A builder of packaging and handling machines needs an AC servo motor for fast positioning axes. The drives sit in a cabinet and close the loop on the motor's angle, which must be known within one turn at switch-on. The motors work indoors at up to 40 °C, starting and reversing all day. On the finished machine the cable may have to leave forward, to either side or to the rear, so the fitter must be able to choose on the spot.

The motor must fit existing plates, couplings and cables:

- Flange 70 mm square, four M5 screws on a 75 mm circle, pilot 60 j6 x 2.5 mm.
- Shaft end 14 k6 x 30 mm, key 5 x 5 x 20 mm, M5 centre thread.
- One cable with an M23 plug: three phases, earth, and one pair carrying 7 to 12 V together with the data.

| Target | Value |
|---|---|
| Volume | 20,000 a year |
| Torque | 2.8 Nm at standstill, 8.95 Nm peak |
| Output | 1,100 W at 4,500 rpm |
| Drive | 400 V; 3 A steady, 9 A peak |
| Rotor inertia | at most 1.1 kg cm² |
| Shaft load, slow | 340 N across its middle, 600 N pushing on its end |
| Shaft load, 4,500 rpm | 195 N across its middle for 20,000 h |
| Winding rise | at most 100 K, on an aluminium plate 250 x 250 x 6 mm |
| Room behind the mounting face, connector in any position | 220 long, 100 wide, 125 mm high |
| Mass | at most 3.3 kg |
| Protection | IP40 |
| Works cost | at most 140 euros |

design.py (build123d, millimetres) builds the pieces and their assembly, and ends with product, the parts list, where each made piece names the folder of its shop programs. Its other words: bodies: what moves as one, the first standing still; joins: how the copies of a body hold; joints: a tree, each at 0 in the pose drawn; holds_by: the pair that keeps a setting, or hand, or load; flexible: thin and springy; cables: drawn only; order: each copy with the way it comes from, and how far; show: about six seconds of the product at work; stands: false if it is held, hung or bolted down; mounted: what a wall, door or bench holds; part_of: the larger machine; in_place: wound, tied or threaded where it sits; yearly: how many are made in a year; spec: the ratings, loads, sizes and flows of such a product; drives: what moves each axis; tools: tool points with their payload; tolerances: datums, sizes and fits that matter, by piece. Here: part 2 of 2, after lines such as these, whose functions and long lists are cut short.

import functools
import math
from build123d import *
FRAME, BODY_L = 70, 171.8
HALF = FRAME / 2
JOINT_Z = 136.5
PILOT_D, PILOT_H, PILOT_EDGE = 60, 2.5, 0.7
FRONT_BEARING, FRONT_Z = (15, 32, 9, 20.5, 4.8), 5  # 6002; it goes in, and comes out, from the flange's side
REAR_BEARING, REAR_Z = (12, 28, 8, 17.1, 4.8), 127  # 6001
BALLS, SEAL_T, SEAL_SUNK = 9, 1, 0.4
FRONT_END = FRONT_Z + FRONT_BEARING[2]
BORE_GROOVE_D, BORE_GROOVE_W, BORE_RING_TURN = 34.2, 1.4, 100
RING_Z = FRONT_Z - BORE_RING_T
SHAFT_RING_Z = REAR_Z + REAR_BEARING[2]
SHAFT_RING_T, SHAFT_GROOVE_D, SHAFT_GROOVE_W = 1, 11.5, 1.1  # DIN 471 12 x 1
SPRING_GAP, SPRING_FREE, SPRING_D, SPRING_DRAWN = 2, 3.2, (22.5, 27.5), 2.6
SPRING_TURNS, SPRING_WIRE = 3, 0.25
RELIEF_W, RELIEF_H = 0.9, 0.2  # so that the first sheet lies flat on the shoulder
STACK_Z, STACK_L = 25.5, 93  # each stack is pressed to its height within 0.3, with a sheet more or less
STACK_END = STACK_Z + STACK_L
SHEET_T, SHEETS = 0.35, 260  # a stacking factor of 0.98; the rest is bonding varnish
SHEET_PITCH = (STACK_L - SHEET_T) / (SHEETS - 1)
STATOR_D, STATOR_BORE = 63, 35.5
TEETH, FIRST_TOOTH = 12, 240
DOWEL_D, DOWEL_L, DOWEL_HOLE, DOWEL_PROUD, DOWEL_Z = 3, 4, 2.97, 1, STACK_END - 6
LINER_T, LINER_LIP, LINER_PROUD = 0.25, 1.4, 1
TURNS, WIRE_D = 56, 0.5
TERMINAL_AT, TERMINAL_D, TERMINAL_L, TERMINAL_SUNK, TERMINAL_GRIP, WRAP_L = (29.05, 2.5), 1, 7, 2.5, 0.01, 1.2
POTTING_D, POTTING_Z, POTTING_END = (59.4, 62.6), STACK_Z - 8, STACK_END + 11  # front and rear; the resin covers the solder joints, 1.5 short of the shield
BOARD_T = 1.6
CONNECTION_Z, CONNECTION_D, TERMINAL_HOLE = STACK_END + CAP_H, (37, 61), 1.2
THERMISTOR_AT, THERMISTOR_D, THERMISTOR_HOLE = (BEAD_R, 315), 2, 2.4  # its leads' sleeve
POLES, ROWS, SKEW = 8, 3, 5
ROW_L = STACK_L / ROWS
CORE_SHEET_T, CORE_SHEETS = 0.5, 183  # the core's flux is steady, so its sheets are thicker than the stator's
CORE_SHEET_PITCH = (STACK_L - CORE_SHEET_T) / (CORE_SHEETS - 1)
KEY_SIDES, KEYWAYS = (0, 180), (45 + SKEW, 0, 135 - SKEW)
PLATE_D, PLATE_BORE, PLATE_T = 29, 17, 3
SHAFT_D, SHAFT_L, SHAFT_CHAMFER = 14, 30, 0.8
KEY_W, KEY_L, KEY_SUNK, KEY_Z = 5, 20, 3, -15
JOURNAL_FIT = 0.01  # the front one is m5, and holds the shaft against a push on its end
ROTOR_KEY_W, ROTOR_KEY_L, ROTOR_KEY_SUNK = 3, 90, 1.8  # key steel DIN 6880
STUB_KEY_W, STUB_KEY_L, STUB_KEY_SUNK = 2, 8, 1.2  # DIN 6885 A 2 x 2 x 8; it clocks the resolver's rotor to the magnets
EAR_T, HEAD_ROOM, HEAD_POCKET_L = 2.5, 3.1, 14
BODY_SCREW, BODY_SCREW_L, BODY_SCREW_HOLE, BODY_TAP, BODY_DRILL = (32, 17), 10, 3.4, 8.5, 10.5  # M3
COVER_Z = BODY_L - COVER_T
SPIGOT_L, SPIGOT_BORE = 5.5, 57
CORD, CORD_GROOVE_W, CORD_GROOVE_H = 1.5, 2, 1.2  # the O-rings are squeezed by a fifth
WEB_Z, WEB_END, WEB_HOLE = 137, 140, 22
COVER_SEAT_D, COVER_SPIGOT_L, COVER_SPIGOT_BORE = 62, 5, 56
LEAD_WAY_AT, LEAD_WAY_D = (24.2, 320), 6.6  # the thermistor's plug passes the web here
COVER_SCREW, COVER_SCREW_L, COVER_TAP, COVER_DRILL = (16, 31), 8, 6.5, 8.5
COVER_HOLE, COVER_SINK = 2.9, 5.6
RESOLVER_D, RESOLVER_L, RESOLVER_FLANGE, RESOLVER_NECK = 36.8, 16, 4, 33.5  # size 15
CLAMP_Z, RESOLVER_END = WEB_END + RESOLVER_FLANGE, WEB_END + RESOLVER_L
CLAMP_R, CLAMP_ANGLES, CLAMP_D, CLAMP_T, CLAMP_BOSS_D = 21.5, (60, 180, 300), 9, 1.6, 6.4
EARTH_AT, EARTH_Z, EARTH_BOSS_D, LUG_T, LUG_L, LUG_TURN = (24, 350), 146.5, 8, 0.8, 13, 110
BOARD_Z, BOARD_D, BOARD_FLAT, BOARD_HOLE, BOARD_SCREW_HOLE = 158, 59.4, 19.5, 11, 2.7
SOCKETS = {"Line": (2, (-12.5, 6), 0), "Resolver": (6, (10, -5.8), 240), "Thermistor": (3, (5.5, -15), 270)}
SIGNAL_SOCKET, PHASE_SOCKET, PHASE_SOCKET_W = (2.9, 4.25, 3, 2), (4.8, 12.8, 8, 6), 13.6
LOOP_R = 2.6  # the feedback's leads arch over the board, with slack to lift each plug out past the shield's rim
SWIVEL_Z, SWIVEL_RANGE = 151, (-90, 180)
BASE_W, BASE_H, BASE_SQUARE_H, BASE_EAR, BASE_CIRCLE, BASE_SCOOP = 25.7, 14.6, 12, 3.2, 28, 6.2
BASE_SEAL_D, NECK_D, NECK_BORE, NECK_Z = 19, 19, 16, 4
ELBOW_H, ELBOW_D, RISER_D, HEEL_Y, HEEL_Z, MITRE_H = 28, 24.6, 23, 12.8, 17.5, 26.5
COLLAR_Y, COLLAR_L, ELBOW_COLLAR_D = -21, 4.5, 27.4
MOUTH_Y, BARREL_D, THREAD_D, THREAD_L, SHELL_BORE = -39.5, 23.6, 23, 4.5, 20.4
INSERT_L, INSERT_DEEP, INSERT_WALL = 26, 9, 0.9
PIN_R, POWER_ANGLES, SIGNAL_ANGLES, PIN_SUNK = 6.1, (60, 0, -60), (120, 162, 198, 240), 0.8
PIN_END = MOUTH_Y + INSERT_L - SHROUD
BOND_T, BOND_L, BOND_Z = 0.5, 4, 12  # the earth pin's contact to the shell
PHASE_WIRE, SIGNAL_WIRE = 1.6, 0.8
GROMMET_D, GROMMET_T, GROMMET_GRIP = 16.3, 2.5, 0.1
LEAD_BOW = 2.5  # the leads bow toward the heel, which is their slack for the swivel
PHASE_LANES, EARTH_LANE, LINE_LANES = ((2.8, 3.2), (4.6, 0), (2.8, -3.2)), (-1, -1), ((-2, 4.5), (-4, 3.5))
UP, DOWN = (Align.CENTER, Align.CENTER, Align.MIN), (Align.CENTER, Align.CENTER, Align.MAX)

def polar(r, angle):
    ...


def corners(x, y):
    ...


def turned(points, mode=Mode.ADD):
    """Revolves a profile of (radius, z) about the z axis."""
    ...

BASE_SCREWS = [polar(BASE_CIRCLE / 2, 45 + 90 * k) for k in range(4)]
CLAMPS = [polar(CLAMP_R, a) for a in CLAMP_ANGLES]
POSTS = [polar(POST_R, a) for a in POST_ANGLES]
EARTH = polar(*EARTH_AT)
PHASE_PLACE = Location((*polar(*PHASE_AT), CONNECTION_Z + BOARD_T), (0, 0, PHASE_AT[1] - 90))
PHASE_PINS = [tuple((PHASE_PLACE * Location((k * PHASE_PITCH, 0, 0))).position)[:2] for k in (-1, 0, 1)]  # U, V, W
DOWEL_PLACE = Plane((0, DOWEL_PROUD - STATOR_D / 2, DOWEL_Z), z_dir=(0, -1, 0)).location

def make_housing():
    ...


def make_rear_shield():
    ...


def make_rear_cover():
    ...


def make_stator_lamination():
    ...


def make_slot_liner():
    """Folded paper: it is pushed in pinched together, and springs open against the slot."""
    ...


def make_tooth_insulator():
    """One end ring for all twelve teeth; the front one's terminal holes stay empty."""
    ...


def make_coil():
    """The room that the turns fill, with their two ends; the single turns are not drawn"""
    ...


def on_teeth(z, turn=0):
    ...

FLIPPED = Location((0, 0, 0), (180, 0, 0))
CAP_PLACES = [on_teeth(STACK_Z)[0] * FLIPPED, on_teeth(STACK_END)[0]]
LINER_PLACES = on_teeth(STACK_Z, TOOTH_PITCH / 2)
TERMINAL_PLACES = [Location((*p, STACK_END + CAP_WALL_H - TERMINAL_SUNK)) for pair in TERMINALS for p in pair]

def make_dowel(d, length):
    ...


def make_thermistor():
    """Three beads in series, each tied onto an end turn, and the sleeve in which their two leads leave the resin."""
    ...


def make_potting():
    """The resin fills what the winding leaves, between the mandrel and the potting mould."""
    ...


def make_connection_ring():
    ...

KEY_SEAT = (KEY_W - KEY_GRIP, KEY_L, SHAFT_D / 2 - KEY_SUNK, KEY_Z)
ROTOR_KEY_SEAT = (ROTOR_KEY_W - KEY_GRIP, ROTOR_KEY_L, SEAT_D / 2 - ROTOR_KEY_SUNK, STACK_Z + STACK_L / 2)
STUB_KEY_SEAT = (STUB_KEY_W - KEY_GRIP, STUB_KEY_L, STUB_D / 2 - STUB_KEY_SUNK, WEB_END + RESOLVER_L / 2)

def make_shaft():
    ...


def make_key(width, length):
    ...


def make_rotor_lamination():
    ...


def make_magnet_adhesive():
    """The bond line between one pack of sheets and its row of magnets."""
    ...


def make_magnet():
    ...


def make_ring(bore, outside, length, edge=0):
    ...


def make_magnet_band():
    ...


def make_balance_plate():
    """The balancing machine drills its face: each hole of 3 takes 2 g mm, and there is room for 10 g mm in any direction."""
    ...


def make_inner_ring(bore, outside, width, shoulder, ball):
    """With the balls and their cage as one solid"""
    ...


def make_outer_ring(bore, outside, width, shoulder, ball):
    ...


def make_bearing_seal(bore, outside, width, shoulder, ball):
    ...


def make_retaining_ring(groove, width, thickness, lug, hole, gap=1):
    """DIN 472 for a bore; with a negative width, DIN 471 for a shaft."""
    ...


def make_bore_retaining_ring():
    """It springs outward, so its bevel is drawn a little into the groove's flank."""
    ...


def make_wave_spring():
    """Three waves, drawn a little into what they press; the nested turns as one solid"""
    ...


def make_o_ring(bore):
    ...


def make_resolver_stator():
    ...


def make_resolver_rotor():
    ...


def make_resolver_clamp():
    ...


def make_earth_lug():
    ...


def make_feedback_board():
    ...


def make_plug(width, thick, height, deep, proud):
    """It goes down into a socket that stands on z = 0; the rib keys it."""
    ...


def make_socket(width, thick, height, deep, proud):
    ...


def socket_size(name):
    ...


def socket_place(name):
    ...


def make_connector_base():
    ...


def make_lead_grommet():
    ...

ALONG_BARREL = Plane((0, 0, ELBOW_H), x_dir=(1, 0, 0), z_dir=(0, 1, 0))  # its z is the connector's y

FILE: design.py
def make_connector_elbow():
    r, collar, barrel, thread, riser = ELBOW_D / 2, ELBOW_COLLAR_D / 2, BARREL_D / 2, THREAD_D / 2, RISER_D / 2
    # The hood's side in section, at the collar and at the heel: half width and height over the barrel's axis
    hood_side = {COLLAR_Y: [(r, 2), (11, 6.5), (8.2, 10), (4, 12.6)], HEEL_Y: [(r, 2), (12, 6.5), (10.9, 10), (8.5, 13.2)]}
    with BuildPart() as hood:
        for y, side in hood_side.items():
            with BuildSketch(Plane((0, y, ELBOW_H), x_dir=(1, 0, 0), z_dir=(0, -1, 0))):
                Polygon((r, 0), *side, *[(-x, z) for x, z in side[::-1]], (-r, 0), align=None)
        loft(ruled=True)
        # Five flutes along each side
        for k, share in ((0, 0.3), (0, 0.8), (1, 0.45), (2, 0.15), (2, 0.7)):
            for way in (1, -1):
                a, b = [Vector(way * side[k][0], y, ELBOW_H + side[k][1]) * (1 - share) + Vector(way * side[k + 1][0], y, ELBOW_H + side[k + 1][1]) * share for y, side in hood_side.items()]
                with Locations(Plane((a + b) / 2, z_dir=b - a)):
                    Cylinder(0.45, (b - a).length + 2, mode=Mode.SUBTRACT)
        with BuildSketch():
            with Locations((0, HEEL_Y)):
                RectangleRounded(ELBOW_D, 2 * ELBOW_D, 3.5, align=(Align.CENTER, Align.MAX))
        extrude(amount=2 * ELBOW_H, mode=Mode.INTERSECT)
    with BuildPart() as heel:
        # Square at the back; the ellipse below leaves an arch on each side
        with BuildSketch(Plane.XY.offset(HEEL_Z)):
            with Locations((0, HEEL_Y)):
                RectangleRounded(ELBOW_D, ELBOW_D, 3.5, align=(Align.CENTER, Align.MAX))
        extrude(amount=ELBOW_H - HEEL_Z)
        turned([(0, HEEL_Z), (r + 1, HEEL_Z), (r + 5, HEEL_Z + 1), (r + 5, ELBOW_H), (0, ELBOW_H)], Mode.INTERSECT)
        with BuildSketch(Plane.YZ):
            with Locations((0, HEEL_Z)):
                Ellipse(7, 6)
        extrude(amount=r, both=True, mode=Mode.SUBTRACT)
        split(bisect_by=Plane((0, 0, MITRE_H), z_dir=(0, 1, -1)))
    with BuildPart() as knee:
        # The upright tube meets the barrel in a blended curve
        with Locations(ALONG_BARREL * Location((0, 0, COLLAR_Y))):
            Cylinder(r - 0.1, HEEL_Y - COLLAR_Y + 2, align=UP)
        with Locations((0, 0, BASE_H - 2)):
            Cylinder(riser, ELBOW_H - BASE_H + 2, align=UP)
        fillet(knee.edges().filter_by(GeomType.BSPLINE), 0.8)
        split(bisect_by=Plane((0, 0, BASE_H), z_dir=(0, 0, 1)))
        split(bisect_by=Plane((0, riser - 2, 0), z_dir=(0, -1, 0)))
    with BuildPart() as tube:
        band = COLLAR_Y - COLLAR_L
        turned([(0, MOUTH_Y), (thread - 0.7, MOUTH_Y), (thread, MOUTH_Y + 0.7), (thread, MOUTH_Y + THREAD_L), (barrel, MOUTH_Y + THREAD_L + 0.3), (barrel, band - 2),
                (barrel - 0.9, band - 2), (barrel - 0.9, band), (collar, band, 0.8), (collar, COLLAR_Y, 0.8), (0, COLLAR_Y)])
        # Three flats for the plug's quick lock
        with PolarLocations(barrel + 0.2, 3, 60):
            with Locations((0, 0, MOUTH_Y)):
                Box(2, 12, THREAD_L + 2, align=UP, mode=Mode.SUBTRACT)
    with BuildPart() as seam:
        with Locations(Plane((0, 0, MITRE_H), z_dir=(0, -1, 1))):
            Box(2 * ELBOW_D, 2 * ELBOW_D, 0.5)
        with Locations((0, HEEL_Y - 0.5, 0)):
            Box(ELBOW_D - 1, 2 * ELBOW_D, 2 * ELBOW_H, align=(Align.CENTER, Align.MAX, Align.MIN), mode=Mode.SUBTRACT)
    with BuildPart() as elbow:
        turned([(0, NECK_Z), (NECK_D / 2, NECK_Z), (NECK_D / 2, BASE_H), (riser - 0.05, BASE_H), (riser - 0.05, ELBOW_H - 1), (0, ELBOW_H - 1)])
        add([knee.part, hood.part, heel.part, ALONG_BARREL * tube.part])
        add(seam.part, mode=Mode.SUBTRACT)
        # The hood's latch on each side
        with Locations((0, -9, ELBOW_H - 1.3)):
            Box(ELBOW_D + 0.8, 6, 9.5)
        # The wires' way, and the insert's seat
        Cylinder(NECK_BORE / 2, ELBOW_H, align=UP, mode=Mode.SUBTRACT)
        with Locations(ALONG_BARREL):
            with Locations((0, 0, MOUTH_Y)):
                Cylinder(SHELL_BORE / 2, INSERT_L, align=UP, mode=Mode.SUBTRACT)
                Cylinder(SHELL_BORE / 2 - 1, NECK_BORE / 2 + 1 - MOUTH_Y, align=UP, mode=Mode.SUBTRACT)
    return elbow.part


POWER_PINS = [polar(PIN_R, -a) for a in POWER_ANGLES] + [(0, 0)]  # U, V, W and earth
SIGNAL_PINS = [polar(PIN_R, -a) for a in SIGNAL_ANGLES]


def make_earth_contact():
    """It bonds the earth pin to the shell, and so the cable's screen too."""
    with BuildPart() as contact:
        with Locations((0, 0, BOND_Z)):
            Box(BOND_T, SHELL_BORE, BOND_L, align=(Align.CENTER, Align.MIN, Align.MIN))
        Cylinder(SHELL_BORE / 2, INSERT_L, align=UP, mode=Mode.INTERSECT)
        Cylinder(1.5, INSERT_L, align=UP, mode=Mode.SUBTRACT)
    return contact.part


def make_connector_insert():
    contact = make_earth_contact()
    with BuildPart() as insert:
        Cylinder(SHELL_BORE / 2, INSERT_L, align=UP)
        Cylinder(SHELL_BORE / 2 - INSERT_WALL, INSERT_DEEP, align=UP, mode=Mode.SUBTRACT)
        with Locations((INSERT_WALL - SHELL_BORE / 2, 0, 1)):
            Box(1.6, 1.6, INSERT_DEEP, align=UP)  # the key that polarises the plug
        for places, d in ((POWER_PINS, 2), (SIGNAL_PINS, 1)):
            with Locations(*places):
                Hole(d / 2 + 0.5)
        add(contact, mode=Mode.SUBTRACT)
    return insert.part


def make_pin(d):
    """A crimp contact with a round tip."""
    with BuildPart() as pin:
        turned([(0, PIN_SUNK), (d / 2, PIN_SUNK, 0.45 * d), (d / 2, INSERT_DEEP), (d / 2 + 0.5, INSERT_DEEP), (d / 2 + 0.5, PIN_END - MOUTH_Y), (0, PIN_END - MOUTH_Y)])
    return pin.part


def make_screw(d, length, head, height, socket, kind="cap"):
    """The origin lies under the head, or on top of a countersunk one."""
    r, tip = d / 2, 0.12 * d
    top = {"cap": [(r, 0), (head / 2, 0), (head / 2, 0.9 * height), (head / 2 - 0.1 * height, height), (0, height)],
           "button": [(r, 0), (head / 2, 0), (head / 2, 0.15 * height), (0.45 * head, 0.4 * height), (0.3 * head + 0.2, 0.85 * height), (0.25 * head + 0.2, height), (0, height)],
           "sunk": [(r, -height), (head / 2, 0), (0, 0)]}[kind]
    with BuildPart() as screw:
        turned([(0, -length), (r - tip, -length), (r, tip - length), *top])
        with BuildSketch(Plane.XY.offset(top[-1][1])):
            RegularPolygon(socket / 2, 6, major_radius=False)
        extrude(amount=-0.55 * height, mode=Mode.SUBTRACT)
    return screw.part


# ---------------------------------------------------------------- Places

MOTOR = Plane((0, 0, HALF), x_dir=(-1, 0, 0), z_dir=(0, 1, 0)).location
TOP = Location((0, SWIVEL_Z, FRAME))
MOUTH = TOP * ALONG_BARREL.location * Location((0, 0, MOUTH_Y))
ROW_TURNS = [90 - a for a in KEYWAYS]
LUG_PLACE = Location((*EARTH, EARTH_Z), (0, 0, LUG_TURN))


def at(z, x=0, y=0, turn=0):
    return MOTOR * Location((x, y, z), (0, 0, turn))


def key_place(width, length, floor, middle, side=0):
    return at(0, turn=side) * Plane((0, floor, middle), x_dir=(0, 0, 1), z_dir=(0, 1, 0)).location


def lead(place, point, way, body="frame"):
    """A point of a wire and its direction there, from the frame of that place."""
    start = (place * Location(point)).position
    return [body, [round(v, 2) for v in start], [round(v, 3) for v in ((place * Location(Vector(point) + Vector(way).normalized())).position - start)]]


def up_the_elbow(lane, pin):
    """From the connector's foot up the neck, where the wires twist as it swivels, to a contact."""
    rise, back = ELBOW_H - pin[1], LEAD_BOW - 0.6 * pin[1]
    return [lead(TOP, (*lane, -1), (0, 0, 1)), lead(TOP, (*lane, GROMMET_T), (0, 0, 1)), lead(TOP, (0.8 * pin[0], back, rise - 8), (0, 0, 1), "elbow"),
            lead(TOP, (pin[0], back - 8, rise), (0, -1, 0), "elbow"), lead(TOP, (pin[0], PIN_END, rise), (0, -1, 0), "elbow")]


def round_the_room(r, angle, z, turn, out=0, rise=0):
    """A point of a wire that runs round the shaft, clockwise (turn -1) or against it."""
    return lead(MOTOR, (*polar(r, angle), z), Vector(*polar(1, angle + 90 * turn), rise) + Vector(*polar(out, angle)))


def into_plug(name, off):
    """Over the board, and down into a plug."""
    place, top = MOTOR * socket_place(name), SIGNAL_SOCKET[1] + SIGNAL_SOCKET[3]
    return [lead(place, (off, LOOP_R, top + LOOP_R), (0, -1, 0)), lead(place, (off, 0, top), (0, 0, -1))]


def past_the_board(x, y, inward):
    """Rearward past the board's edge, and over toward its middle."""
    top, (dx, dy) = BOARD_Z + BOARD_T + SIGNAL_SOCKET[1] + SIGNAL_SOCKET[3] + LOOP_R, polar(1, inward)
    return [lead(MOTOR, (x, y, top - 4), (0, 0, 1)), lead(MOTOR, (x + 4 * dx, y + 4 * dy, top), (dx, dy, 0))]


def wires():
    """The motor's leads"""
    plug_top = CONNECTION_Z + BOARD_T + PHASE_SOCKET[1] + PHASE_SOCKET[3]
    found = []
    # U, V and W run from the phase plug round the resolver, long enough to be plugged in with the connector held clear
    for k, ((x, y), lane, pin, colour) in enumerate(zip(PHASE_PINS, PHASE_LANES, POWER_PINS, ("blue", "brown", "violet"))):
        z, start, end = RESOLVER_END - 0.4 - 1.8 * k, math.degrees(math.atan2(y, x)), SWIVEL_Z + lane[1]
        way = [lead(MOTOR, (x, y, plug_top), (0, 0, 1)), round_the_room(25, start - 2.4 * (z - plug_top), z, -1), round_the_room(25, 182, z, -1, -0.15),
               round_the_room(21.2, 148, z, -1), lead(MOTOR, (-lane[0] - 4, 22.3, (z + 3 * end) / 4), (1, 1, (end - z) / 12)), lead(TOP, (*lane, -5), (0, 0, 1))]
        found.append((PHASE_WIRE, colour, way + up_the_elbow(lane, pin)))
    # The earth lead is green and yellow
    found.append((PHASE_WIRE, "green", [lead(MOTOR * LUG_PLACE, (LUG_L, 0, 1.7), (1, 0, 0)), round_the_room(22.8, 42, SWIVEL_Z - 1.5, 1, 0.35, 0.2), round_the_room(25.3, 64, SWIVEL_Z - 1, 1, 0.2),
                                        *up_the_elbow(EARTH_LANE, POWER_PINS[3])]))
    for off, lane, pin, colour in zip((-0.5, 0.5), LINE_LANES, SIGNAL_PINS, ("white", "grey")):
        x, y = -lane[0], BOARD_FLAT + 3.5 - off
        way = [lead(TOP, (*lane, -7), (0, 0, -1)), lead(MOTOR, (x, y, BOARD_Z + 2), (0, 0, 1)), *past_the_board(x, y, 215), *into_plug("Line", off)]
        found.append((SIGNAL_WIRE, colour, [[body, point, [-v for v in heading]] for body, point, heading in way[::-1]] + up_the_elbow(lane, pin)))
    outward = SOCKETS["Resolver"][2] + 90
    for k, colour in enumerate(("red", "black", "yellow", "blue", "white", "orange")):
        off, frame = k - 2.5, at(0, turn=outward - 90)
        side, far = math.sqrt((RESOLVER_D / 2) ** 2 - off ** 2), BOARD_FLAT + 3.5
        x, y, _ = (Location((0, 0, 0), (0, 0, outward - 90)) * Location((off, far, 0))).position
        found.append((SIGNAL_WIRE, colour, [lead(frame, (off, side, RESOLVER_END - 2.5), (0, 1, 0)), lead(frame, (off, far, BOARD_Z), (0, 0, 1)),
                                            *past_the_board(x, y, outward + 180), *into_plug("Resolver", off)]))
    for side in (-1, 1):
        (x0, y0), (x, y) = polar(*THERMISTOR_AT), polar(*LEAD_WAY_AT)
        found.append((SIGNAL_WIRE, "white", [lead(MOTOR, (x0, y0 - side / 2, POTTING_END), (0, 0, 1)), lead(MOTOR, (x, y - side / 2, WEB_Z), (0, 0, 1)),
                                             lead(MOTOR, (x, y - 1 - side / 2, RESOLVER_END - 4), (0, 0, 1)), *past_the_board(x, y - 1 - side / 2, 175), *into_plug("Thermistor", side)]))
    return [{"d": d, "finish": colour + " plastic", "through": way} for d, colour, way in found]


if __name__ == "__main__":
    stator_sheet, rotor_sheet, magnet, plate = make_stator_lamination(), make_rotor_lamination(), make_magnet(), make_balance_plate()
    liner, cap, coil, adhesive = make_slot_liner(), make_tooth_insulator(), make_coil(), make_magnet_adhesive()
    front_seal, rear_seal = make_bearing_seal(*FRONT_BEARING), make_bearing_seal(*REAR_BEARING)
    terminal, rotor_key = make_dowel(TERMINAL_D, TERMINAL_L), make_key(ROTOR_KEY_W, ROTOR_KEY_L)
    power_pin, signal_pin, clamp = make_pin(2), make_pin(1), make_resolver_clamp()
    body_screw, base_screw = make_screw(3, BODY_SCREW_L, 5.5, 3, 2.5), make_screw(3, 8, 5.5, 3, 2.5)
    small_screw, cover_screw = make_screw(2.5, 6, 4.5, 2.5, 2), make_screw(2.5, COVER_SCREW_L, COVER_SINK, 1.55, 1.5, "sunk")
    assembly = Compound(children=[
        MOTOR * make_housing(),  # Housing-1
        MOTOR * make_rear_shield(),  # Rear shield-1
        MOTOR * make_rear_cover(),  # Rear cover-1
        *[at(STACK_Z + k * SHEET_PITCH, turn=FIRST_TOOTH) * stator_sheet for k in range(SHEETS)],  # Stator lamination
        *[MOTOR * p * liner for p in LINER_PLACES],  # Slot liner
        *[MOTOR * p * cap for p in CAP_PLACES],  # Tooth insulator
        *[MOTOR * p * coil for p in on_teeth(STACK_Z)],  # Coil
        *[MOTOR * p * terminal for p in TERMINAL_PLACES],  # Terminal pin
        MOTOR * make_thermistor(),  # Thermistor-1
        at(CONNECTION_Z) * make_connection_ring(),  # Connection ring-1
        MOTOR * PHASE_PLACE * make_socket(PHASE_SOCKET_W, *PHASE_SOCKET),  # Phase socket-1
        MOTOR * PHASE_PLACE * make_plug(PHASE_SOCKET_W, *PHASE_SOCKET),  # Phase plug-1
        MOTOR * DOWEL_PLACE * make_dowel(DOWEL_D, DOWEL_L),  # Stator dowel-1
        MOTOR * make_potting(),  # Potting-1
        MOTOR * make_shaft(),  # Shaft-1
        key_place(*KEY_SEAT) * make_key(KEY_W, KEY_L),  # Shaft key-1
        *[key_place(*ROTOR_KEY_SEAT, side) * rotor_key for side in KEY_SIDES],  # Rotor key
        key_place(*STUB_KEY_SEAT) * make_key(STUB_KEY_W, STUB_KEY_L),  # Resolver key-1
        *[at(STACK_Z + k * CORE_SHEET_PITCH, turn=ROW_TURNS[k * ROWS // CORE_SHEETS]) * rotor_sheet for k in range(CORE_SHEETS)],  # Rotor lamination
        *[at(STACK_Z + row * ROW_L, turn=ROW_TURNS[row]) * adhesive for row in range(ROWS)],  # Magnet adhesive
        *[at(STACK_Z + row * ROW_L, turn=ROW_TURNS[row] + k * 360 / POLES) * magnet for row in range(ROWS) for k in range(POLES)],  # Magnet
        at(STACK_Z) * make_magnet_band(),  # Magnet band-1
        *[at(z) * FLIPPED * plate for z in (STACK_Z, STACK_END + PLATE_T)],  # Balance plate
        at(FRONT_Z) * make_inner_ring(*FRONT_BEARING),  # Front bearing inner ring-1
        at(FRONT_Z) * make_outer_ring(*FRONT_BEARING),  # Front bearing outer ring-1
        *[at(z) * front_seal for z in (FRONT_Z + SEAL_SUNK, FRONT_END - SEAL_SUNK - SEAL_T)],  # Front bearing seal
        at(RING_Z, turn=BORE_RING_TURN) * make_bore_retaining_ring(),  # Bore retaining ring-1
        at(FRONT_Z + FRONT_BEARING[2] / 2) * make_o_ring(31.5),  # Front seat O-ring-1
        at(REAR_Z + REAR_BEARING[2] / 2) * make_o_ring(27.5),  # Rear seat O-ring-1
        at(REAR_Z) * make_inner_ring(*REAR_BEARING),  # Rear bearing inner ring-1
        at(REAR_Z) * make_outer_ring(*REAR_BEARING),  # Rear bearing outer ring-1
        *[at(z) * rear_seal for z in (REAR_Z + SEAL_SUNK, SHAFT_RING_Z - SEAL_SUNK - SEAL_T)],  # Rear bearing seal
        at(SHAFT_RING_Z) * make_retaining_ring(SHAFT_GROOVE_D, -1.8, SHAFT_RING_T, 3.3, 1.7),  # Shaft retaining ring-1
        at(SHAFT_RING_Z + SPRING_GAP / 2) * make_wave_spring(),  # Wave spring-1
        at(JOINT_Z - SPIGOT_L / 2) * make_o_ring(61),  # Shield O-ring-1
        at(COVER_Z - COVER_SPIGOT_L / 2) * make_o_ring(59.5),  # Cover O-ring-1
        *[at(JOINT_Z + EAR_T, *p) * body_screw for p in corners(*BODY_SCREW)],  # Body screw
        *[at(BODY_L, *p) * cover_screw for p in corners(*COVER_SCREW)],  # Cover screw
        at(WEB_END) * make_resolver_stator(),  # Resolver stator-1
        at(WEB_END) * make_resolver_rotor(),  # Resolver rotor-1
        at(RESOLVER_END) * make_ring(4.3, 12, 1),  # Resolver washer-1
        at(RESOLVER_END + 1) * make_screw(4, 8, 7.6, 2.2, 2.5, "button"),  # Resolver screw-1
        *[at(CLAMP_Z, *p, a) * clamp for p, a in zip(CLAMPS, CLAMP_ANGLES)],  # Resolver clamp
        *[at(CLAMP_Z + CLAMP_T, *p) * small_screw for p in CLAMPS],  # Clamp screw
        MOTOR * LUG_PLACE * make_earth_lug(),  # Earth lug-1
        at(EARTH_Z + LUG_T, *EARTH) * make_ring(4.3, 8, 0.8),  # Earth lock washer-1
        at(EARTH_Z + LUG_T + 0.8, *EARTH) * make_screw(4, 8, 7, 4, 3),  # Earth screw-1
        at(BOARD_Z) * make_feedback_board(),  # Feedback board-1
        *[at(BOARD_Z + BOARD_T, *p) * small_screw for p in POSTS],  # Board screw
        MOTOR * socket_place("Line") * make_socket(*socket_size("Line")),  # Line socket-1
        MOTOR * socket_place("Line") * make_plug(*socket_size("Line")),  # Line plug-1
        MOTOR * socket_place("Resolver") * make_socket(*socket_size("Resolver")),  # Resolver socket-1
        MOTOR * socket_place("Resolver") * make_plug(*socket_size("Resolver")),  # Resolver plug-1
        MOTOR * socket_place("Thermistor") * make_socket(*socket_size("Thermistor")),  # Thermistor socket-1
        MOTOR * socket_place("Thermistor") * make_plug(*socket_size("Thermistor")),  # Thermistor plug-1
        TOP * Location((0, 0, CORD_GROOVE_H / 2)) * make_o_ring(BASE_SEAL_D),  # Connector O-ring-1
        TOP * make_connector_base(),  # Connector base-1
        TOP * make_lead_grommet(),  # Lead grommet-1
        TOP * make_connector_elbow(),  # Connector elbow-1
        MOUTH * make_connector_insert(),  # Connector insert-1
        MOUTH * make_earth_contact(),  # Earth contact-1
        *[MOUTH * Location(p) * power_pin for p in POWER_PINS],  # Power pin
        *[MOUTH * Location(p) * signal_pin for p in SIGNAL_PINS],  # Signal pin
        *[TOP * Location((*p, BASE_EAR)) * base_screw for p in BASE_SCREWS],  # Connector screw
    ])


def copies(name, count):
    return [f"{name}-{k + 1}" for k in range(count)]


def put(names, way, travel):
    return {"put": [names] if isinstance(names, str) else names, "from": way, "travel": travel}


def way(angle):
    """Outward at this angle round the shaft."""
    x, y = polar(1, angle)
    return [round(-x, 4), 0, round(y, 4)]


REAR, FRONT, ABOVE, BELOW = [0, 1, 0], [0, -1, 0], [0, 0, 1], [0, 0, -1]
STATOR_SHEETS, ROTOR_SHEETS = copies("Stator lamination", SHEETS), copies("Rotor lamination", CORE_SHEETS)
COILS, CAPS, LINERS, MAGNETS = copies("Coil", TEETH), copies("Tooth insulator", 2), copies("Slot liner", TEETH), copies("Magnet", POLES * ROWS)
BONDS, PINS, ROTOR_KEYS, PLATES = copies("Magnet adhesive", ROWS), copies("Terminal pin", 2 * TEETH), copies("Rotor key", len(KEY_SIDES)), copies("Balance plate", 2)
PACKS = [ROTOR_SHEETS[row * CORE_SHEETS // ROWS:(row + 1) * CORE_SHEETS // ROWS] for row in range(ROWS)]
CONTACTS = copies("Power pin", 4) + copies("Signal pin", 4) + ["Earth contact-1"]
FRONT_RINGS, REAR_RINGS = ([f"{end} bearing inner ring-1", f"{end} bearing outer ring-1", *copies(f"{end} bearing seal", 2)] for end in ("Front", "Rear"))
CONNECTOR = "M23 angled swivel receptacle, 8 contacts, 630 V 30 A, earthed shell, with friction seal"
RESOLVER = "hollow-shaft resolver, size 15, 2 poles, 155 C"
SEALED_6002, SEALED_6001 = "sealed ball bearing 6002-2RZ C3, 15 x 32 x 9, 150 C", "sealed ball bearing 6001-2RZ C3, 12 x 28 x 8, 150 C"  # their seals don't rub

product = {
    "name": "AC servo motor, 70 mm frame, 2.8 Nm",
    "yearly": 20000,
    "pieces": {
        # The flange's face, pilot and corners are masked and stay bare metal; one colour a piece
        "Housing": {"folder": "housing", "material": "aluminium A380", "finish": "black paint", "inside": "aluminium"},
        "Rear shield": {"folder": "rear_shield", "material": "aluminium A380", "finish": "black paint"},
        "Rear cover": {"folder": "rear_cover", "material": "aluminium A380", "finish": "black paint"},
        "Stator lamination": {"folder": "stator_lamination", "material": "electrical steel M270-35A", "finish": "steel"},
        # Like the wire, the paper comes on the reel; the inserter cuts and folds it on its way into the slot
        "Slot liner": {"bought": f"aramid slot insulating paper {LINER_T} mm, class H", "material": "aramid paper", "finish": "#e8dcb8 plastic", "grams": 0.65},
        "Tooth insulator": {"folder": "tooth_insulator", "material": "PPS-GF40", "finish": "beige plastic"},
        "Coil": {"bought": f"enamelled copper winding wire {WIRE_D} mm, class H, {TURNS} turns", "material": "copper", "finish": "copper", "grams": 21},
        "Terminal pin": {"bought": "tinned terminal pin 1 x 7, knurled foot", "material": "brass", "finish": "tin", "grams": 0.05},
        "Thermistor": {"bought": "triple PTC thermistor DIN 44082, 150 C, with reinforced insulation", "finish": "blue plastic", "grams": 0.2},
        "Phase socket": {"bought": "wire-to-board socket, 4.2 pitch, 3 pins, 600 V 13 A, 150 C", "material": "PPS-GF40", "finish": "black plastic", "grams": 1.2},
        "Phase plug": {"bought": "wire-to-board plug, latching, 4.2 pitch, 3 pins, 600 V 13 A, 150 C", "material": "PPS-GF40", "finish": "beige plastic", "grams": 1.4},
        "Stator dowel": {"bought": "ISO2338 3x4"},
        "Connection ring": {"folder": "connection_ring", "material": "FR4", "finish": "green plastic"},
        "Potting": {"bought": "ceramic-filled epoxy potting resin, class F", "material": "epoxy resin", "finish": "#5a4630 plastic", "grams": 78},
        "Shaft": {"folder": "shaft", "material": "steel C45", "finish": "steel"},
        "Shaft key": {"bought": "parallel key DIN 6885 A 5x5x20", "material": "steel", "finish": "steel", "grams": 3.7},
        "Rotor key": {"bought": "key steel DIN 6880 3x3, 90 long, round ends", "material": "steel", "finish": "steel", "grams": 6.3},
        "Resolver key": {"bought": "parallel key DIN 6885 A 2x2x8", "material": "steel", "finish": "steel", "grams": 0.24},
        "Rotor lamination": {"folder": "rotor_lamination", "material": "electrical steel M400-50A", "finish": "steel"},
        "Magnet": {"bought": "NdFeB magnet N42UH, crowned, 31 x 11.2 x 3, nickel plated", "material": "NdFeB", "finish": "nickel", "grams": 6.2},
        "Magnet adhesive": {"bought": "toughened epoxy resin adhesive, class H, with 0.1 mm spacer beads", "material": "epoxy resin", "finish": "grey plastic", "grams": 0.35},
        "Magnet band": {"bought": "resin-impregnated glass banding tape, class H", "material": "glass fibre tape", "finish": "#c8b878 plastic", "grams": 4.7},
        "Balance plate": {"folder": "balance_plate", "material": "brass C260", "finish": "brass"},
        "Front bearing inner ring": {"bought": SEALED_6002, "material": "bearing steel 100Cr6", "finish": "steel", "grams": 14.5},
        "Front bearing outer ring": {"bought": SEALED_6002, "material": "bearing steel 100Cr6", "finish": "steel", "grams": 15.5},
        "Front bearing seal": {"bought": SEALED_6002, "material": "rubber FKM", "finish": "black rubber", "grams": 0.4},
        "Rear bearing inner ring": {"bought": SEALED_6001, "material": "bearing steel 100Cr6", "finish": "steel", "grams": 10.3},
        "Rear bearing outer ring": {"bought": SEALED_6001, "material": "bearing steel 100Cr6", "finish": "steel", "grams": 11},
        "Rear bearing seal": {"bought": SEALED_6001, "material": "rubber FKM", "finish": "black rubber", "grams": 0.3},
        "Bore retaining ring": {"bought": "bevelled circlip for a 32 bore, 1.2 thick, 15 deg", "material": "spring steel", "finish": "blackened steel", "grams": 2.5, "flexible": True},
        "Shaft retaining ring": {"bought": "circlip DIN 471 12x1", "material": "spring steel", "finish": "blackened steel", "grams": 0.5, "flexible": True},
        "Wave spring": {"bought": f"bearing preload wave spring 27.5 x 22.5 x {SPRING_WIRE}, {SPRING_TURNS} nested turns, {SPRING_FREE} free, 67 N at {SPRING_GAP} high", "material": "spring steel", "finish": "blackened steel", "grams": 1.2, "flexible": True},
        "Front seat O-ring": {"bought": "ORING 31.5x1.5", "material": "rubber FKM"},
        "Rear seat O-ring": {"bought": "ORING 27.5x1.5", "material": "rubber FKM"},
        "Shield O-ring": {"bought": "ORING 61x1.5", "material": "rubber FKM"},
        "Cover O-ring": {"bought": "ORING 59.5x1.5", "material": "rubber FKM"},
        "Connector O-ring": {"bought": "ORING 19x1.5", "material": "rubber FKM"},
        "Body screw": {"bought": "ISO4762 M3x10", "finish": "blackened steel"},
        "Cover screw": {"bought": "ISO10642 M2.5x8", "finish": "blackened steel"},
        "Connector screw": {"bought": "ISO4762 M3x8", "finish": "blackened steel"},
        "Resolver stator": {"bought": RESOLVER, "material": "steel", "finish": "steel", "grams": 55},
        "Resolver rotor": {"bought": RESOLVER, "material": "steel", "finish": "copper", "grams": 22},
        "Resolver washer": {"bought": "large washer ISO 7093 M4", "material": "steel", "finish": "zinc steel", "grams": 0.8},
        "Resolver screw": {"bought": "ISO7380 M4x8"},
        "Resolver clamp": {"bought": "synchro clamp 9 x 1.6 with heel, for M2.5", "material": "stainless steel", "finish": "stainless steel", "grams": 0.7},
        "Clamp screw": {"bought": "ISO4762 M2.5x6"},
        "Earth lug": {"bought": "crimp ring lug M4, 0.75 mm2", "material": "copper", "finish": "tin", "grams": 0.7},
        "Earth lock washer": {"bought": "serrated lock washer DIN 6798 A M4", "material": "spring steel", "finish": "zinc steel", "grams": 0.2},
        "Earth screw": {"bought": "ISO4762 M4x8"},
        "Feedback board": {"folder": "feedback_board", "material": "FR4", "finish": "green plastic"},
        "Board screw": {"bought": "ISO4762 M2.5x6"},
        **{f"{name} socket": {"bought": f"wire-to-board socket, SH pattern, top entry, {pins} pins, 125 C", "material": "PA6", "finish": "beige plastic", "grams": 0.1} for name, (pins, *_) in SOCKETS.items()},
        **{f"{name} plug": {"bought": f"wire-to-board plug, SH pattern, {pins} pins, 125 C", "material": "PA6", "finish": "white plastic", "grams": 0.1} for name, (pins, *_) in SOCKETS.items()},
        "Connector base": {"bought": CONNECTOR, "material": "zinc", "finish": "nickel", "grams": 22},
        "Lead grommet": {"bought": "six-way strain-relief grommet for a 16 bore", "material": "silicone", "finish": "red rubber", "grams": 0.6},
        "Connector elbow": {"bought": CONNECTOR, "material": "zinc", "finish": "chrome", "grams": 70},
        "Connector insert": {"bought": CONNECTOR, "material": "PA6-GF30 V0", "finish": "#4a0c14 plastic", "grams": 6},
        "Power pin": {"bought": CONNECTOR, "material": "brass", "finish": "gold", "grams": 1},
        "Signal pin": {"bought": CONNECTOR, "material": "brass", "finish": "gold", "grams": 0.4},
        "Earth contact": {"bought": CONNECTOR, "material": "phosphor bronze", "finish": "nickel", "grams": 0.15},
    },
    "bodies": {
        "frame": ["Housing-1"],
        "rotor": ["Shaft-1", "Shaft key-1", *ROTOR_KEYS, "Resolver key-1", *ROTOR_SHEETS, *BONDS, *MAGNETS, "Magnet band-1", *PLATES, "Front bearing inner ring-1",
                  "Rear bearing inner ring-1", "Shaft retaining ring-1", "Resolver rotor-1", "Resolver washer-1", "Resolver screw-1"],
        "elbow": ["Connector elbow-1", "Connector insert-1", *CONTACTS],
    },
    "joins": [
        # The sheets carry bonding varnish; the stator is shrunk into the housing, the rotor's packs are keyed and bonded to the shaft
        *[[a, b, "glue"] for stack in (STATOR_SHEETS, ROTOR_SHEETS) for a, b in zip(stack, stack[1:])],
        *[[sheet, "Housing-1", "press"] for sheet in STATOR_SHEETS[math.ceil(RELIEF_W / SHEET_T):]],
        ["Stator dowel-1", "Housing-1", "press"],
        ["Bore retaining ring-1", "Housing-1", "clamp"],  # its own spring wedges it in the groove
        *[[sheet, "Shaft-1", "glue"] for sheet in ROTOR_SHEETS],
        # Each end ring's pegs are pressed through the first seven sheets, until it lies flat on the stack
        [CAPS[0], STATOR_SHEETS[0], "press"], [CAPS[1], STATOR_SHEETS[-1], "press"],
        *[[pin, CAPS[1], "press"] for pin in PINS],
        # The resin wets every sheet; only the end ones are listed
        *[[piece, "Potting-1", "glue"] for piece in (*COILS, *CAPS, *LINERS, "Thermistor-1", "Connection ring-1", STATOR_SHEETS[0], STATOR_SHEETS[-1])],
        *[[pin, other, "solder"] for k, pin in enumerate(PINS) for other in (COILS[k // 2], "Connection ring-1")],
        ["Phase socket-1", "Connection ring-1", "solder"],
        *[[sheet, BONDS[k * ROWS // CORE_SHEETS], "glue"] for k, sheet in enumerate(ROTOR_SHEETS)],
        *[[magnet, BONDS[k // POLES], "glue"] for k, magnet in enumerate(MAGNETS)],
        *[["Magnet band-1", magnet, "glue"] for magnet in MAGNETS],
        *[[piece, "Shaft-1", "press"] for piece in ("Shaft key-1", *ROTOR_KEYS, "Resolver key-1", *PLATES, "Front bearing inner ring-1", "Rear bearing inner ring-1")],
        *[[f"{name} socket-1", "Feedback board-1", "solder"] for name in SOCKETS],
        *[[f"{name} plug-1", f"{name} socket-1", "press"] for name in (*SOCKETS, "Phase")],
        ["Lead grommet-1", "Connector base-1", "press"],
        # All screws but the earth's and the connector's go in with threadlocker, which is not listed
    ],
    "joints": [
        {"name": "shaft", "type": "hinge", "on": "frame", "moves": "rotor", "at": [0, 0, HALF], "axis": FRONT},
        {"name": "swivel", "type": "hinge", "on": "frame", "moves": "elbow", "at": [0, SWIVEL_Z, FRAME + BASE_H], "axis": ABOVE, "range": list(SWIVEL_RANGE),
         "holds_by": ["Connector base-1", "Connector elbow-1"]},
    ],
    # Hot, the winding gives 2.9 Nm with 2.6 A and 9.1 Nm with the drive's 9 A; 4,500 rpm take 340 V.
    "drives": [{"joint": "shaft", "by": ["Coil-1", "Magnet-1"], "rated": 2.8, "peak": 8.95, "speed": 27000, "brake": False}],
    "tools": [{"on": "Shaft-1", "at": [0, KEY_Z, HALF], "payload_kg": 20}],  # 195 N across the shaft at top speed
    # Supply, from the drive in its cabinet, whose safe torque off input is the stop circuit:
    #   U, V, W   400 V, 2.6 A at stall, 9 A peak: three large pins, 0.75 mm2 leads, phase plug, connection ring, four coils in series a phase, star point on the ring;
    #             in this order they turn the shaft clockwise, seen from its end (IEC 60034-8)
    #   earth     the middle pin, with its contact to the connector's shell; 0.75 mm2 lead, lug and screw on the shield;
    #             bare joint faces carry it on to housing, cover and the connector's base
    #   line pair 7 to 12 V, 45 mA at most, with the data on it: two small pins, line plug, feedback board (3.3 V from its step-down converter, which loses 0.04 W)
    #   resolver  excitation, sine and cosine, each a pair to the feedback board: six wires, resolver plug
    #   thermistor  an input of the feedback board: two wires, thermistor plug; the board reports its own temperature too, and the drive cuts back at 120 C
    #   The drive's own fuses and current limit protect the winding
    #   The other two small pins are for a brake, which this version has not
    "cables": wires(),

    # The connector comes with its leads crimped, and their plugs and lug go down the wires' way before it. The rotor is magnetised once it is banded.
    # Its shaft is drawn through the front bearing by the M5 hole, against the inner ring. The resolver's zero is measured against the back EMF and stored in the nameplate.
    # Leads and treatments have no steps here
    "order": [
        # A stack's sheets are laid and bonded as they leave the die
        *[{"group": name, "steps": [{"put": stack[:1]}, *[put(sheet, REAR, 5) for sheet in stack[1:]]]}
          for name, stack in (("stack", STATOR_SHEETS), *((f"pack {row + 1}", pack) for row, pack in enumerate(PACKS)))],
        {"group": "connections", "steps": [{"put": ["Connection ring-1"]}, put("Phase socket-1", REAR, 5)]},
        {"group": "stator", "steps": [
            {"put": ["@stack"]}, put(LINERS, REAR, 100), put(CAPS[0], FRONT, 10), put(CAPS[1], REAR, 10), put(PINS, REAR, 10),
            {"put": COILS, "in_place": "wound"}, put("Thermistor-1", REAR, 10), put("@connections", REAR, 10),
            {"put": ["Potting-1"], "in_place": "poured"}]},
        {"group": "rotor", "steps": [
            {"put": ["Shaft-1"]}, put(PLATES[0], REAR, 140), put(ROTOR_KEYS[0], ABOVE, 15), put(ROTOR_KEYS[1], BELOW, 15),
            *[put(f"@pack {row + 1}", REAR, 135) for row in range(ROWS)], put(PLATES[1], REAR, 40),
            *[{"put": [bond], "in_place": "poured"} for bond in BONDS],
            *[put(magnet, way(ROW_TURNS[k // POLES] + k * 360 / POLES), 10) for k, magnet in enumerate(MAGNETS)],
            {"put": ["Magnet band-1"], "in_place": "wound"},
            put(REAR_RINGS, REAR, 35), put("Shaft retaining ring-1", REAR, 25), put("Resolver key-1", ABOVE, 15)]},
        {"group": "shield", "steps": [{"put": ["Rear shield-1"]}, put("Shield O-ring-1", FRONT, 12), put("Wave spring-1", FRONT, 15), put("Rear seat O-ring-1", FRONT, 10)]},
        {"group": "connector", "steps": [{"put": ["Connector base-1", "Connector elbow-1", "Connector insert-1", *CONTACTS]},
                                        put("Lead grommet-1", BELOW, 5), put("Connector O-ring-1", BELOW, 5)]},
        {"group": "board", "steps": [{"put": ["Feedback board-1"]}, put([f"{name} socket-1" for name in SOCKETS], REAR, 5)]},
        {"group": "cover", "steps": [{"put": ["Rear cover-1"]}, put("Cover O-ring-1", FRONT, 8)]},
        {"put": ["Housing-1"]},
        put("Stator dowel-1", BELOW, 8),
        put("@stator", REAR, 125),
        put("Front seat O-ring-1", FRONT, 15), put(FRONT_RINGS, FRONT, 20), put("Bore retaining ring-1", FRONT, 10),
        put("@rotor", REAR, 175),
        put("@shield", REAR, 35),
        # A straight driver with a blade of 3 reaches the body screws past the shield's round
        *[{"put": [f"Body screw-{k + 1}"], "path": [[0, BODY_SCREW_L + 0.5, 0], [-math.copysign(12, x), 0, 0]]} for k, (x, y) in enumerate(corners(*BODY_SCREW))],
        put("@connector", ABOVE, 15),
        *[{"put": [f"Connector screw-{k + 1}"], "path": [[0, 0, 8.2], [2 * x, 2 * y, 0]]} for k, (x, y) in enumerate(BASE_SCREWS)],  # the elbow is swivelled aside for the driver
        put("Phase plug-1", REAR, 40),
        put("Earth lug-1", REAR, 30), put("Earth lock washer-1", REAR, 30), put("Earth screw-1", REAR, 35),
        put(["Resolver stator-1", "Resolver rotor-1"], REAR, 35), put("Resolver washer-1", REAR, 20), put("Resolver screw-1", REAR, 25),
        *[{"put": [f"Resolver clamp-{k + 1}"], "path": [[2 * v for v in way(a)], [0, 30, 0]]} for k, a in enumerate(CLAMP_ANGLES)],
        put(copies("Clamp screw", len(CLAMPS)), REAR, 35),
        put("@board", REAR, 20), put(copies("Board screw", len(POSTS)), REAR, 20),
        put([f"{name} plug-1" for name in SOCKETS], REAR, 10),
        put("@cover", REAR, 15), put(copies("Cover screw", 4), REAR, 15),
        put("Shaft key-1", ABOVE, 10),
    ],
    "show": [{"move": {"swivel": 150}, "seconds": 1}, {"move": {"swivel": 0}, "seconds": 0.8}, {"move": {"shaft": 90}, "seconds": 0.5}, {"move": {"shaft": 180}, "seconds": 0.5},
             {"move": {"shaft": -180}, "seconds": 1}, {"move": {"shaft": 1080}, "seconds": 2.4, "steady": True}],
    "stands": False,
    "mounted": ["Housing-1"],
    "part_of": "machine axis",
    "tolerances": {
        "Shaft": {"features": [{"at": [0, -SHAFT_D / 2, KEY_Z], "size": [0, 0.012]},  # k6, taken from the nominal size up
                               {"at": [0, (FRONT_BEARING[0] + JOURNAL_FIT) / 2, FRONT_Z], "size": [0.007 - JOURNAL_FIT, 0.015 - JOURNAL_FIT]}]},  # m5
        "Housing": {"features": [{"at": [0, PILOT_D / 2, -PILOT_H / 2], "size": [-0.007, 0.012]},  # j6
                                 {"at": [0, STATOR_D / 2, STACK_Z + STACK_L / 2], "size": "JS6"}]},
    },
    # The mass is an estimate for this frame and stack
    "spec": {"size": [FRAME, BODY_L + SHAFT_L, FRAME + ELBOW_H + ELBOW_COLLAR_D / 2], "grams": 2900, "volts": 400, "watts": 1100, "ip": 40, "mates": [["Housing-1", "PCD 75"], ["Shaft-1", "M5"]],
             "loads": [{"joint": "shaft", "newton_metres": 8.95}, {"on": "Shaft-1", "newtons": 340, "way": [0, 0, -1], "at": [0, KEY_Z, HALF]},
                       {"on": "Shaft-1", "newtons": 600, "way": REAR, "at": [0, -SHAFT_L, HALF]}]},
}
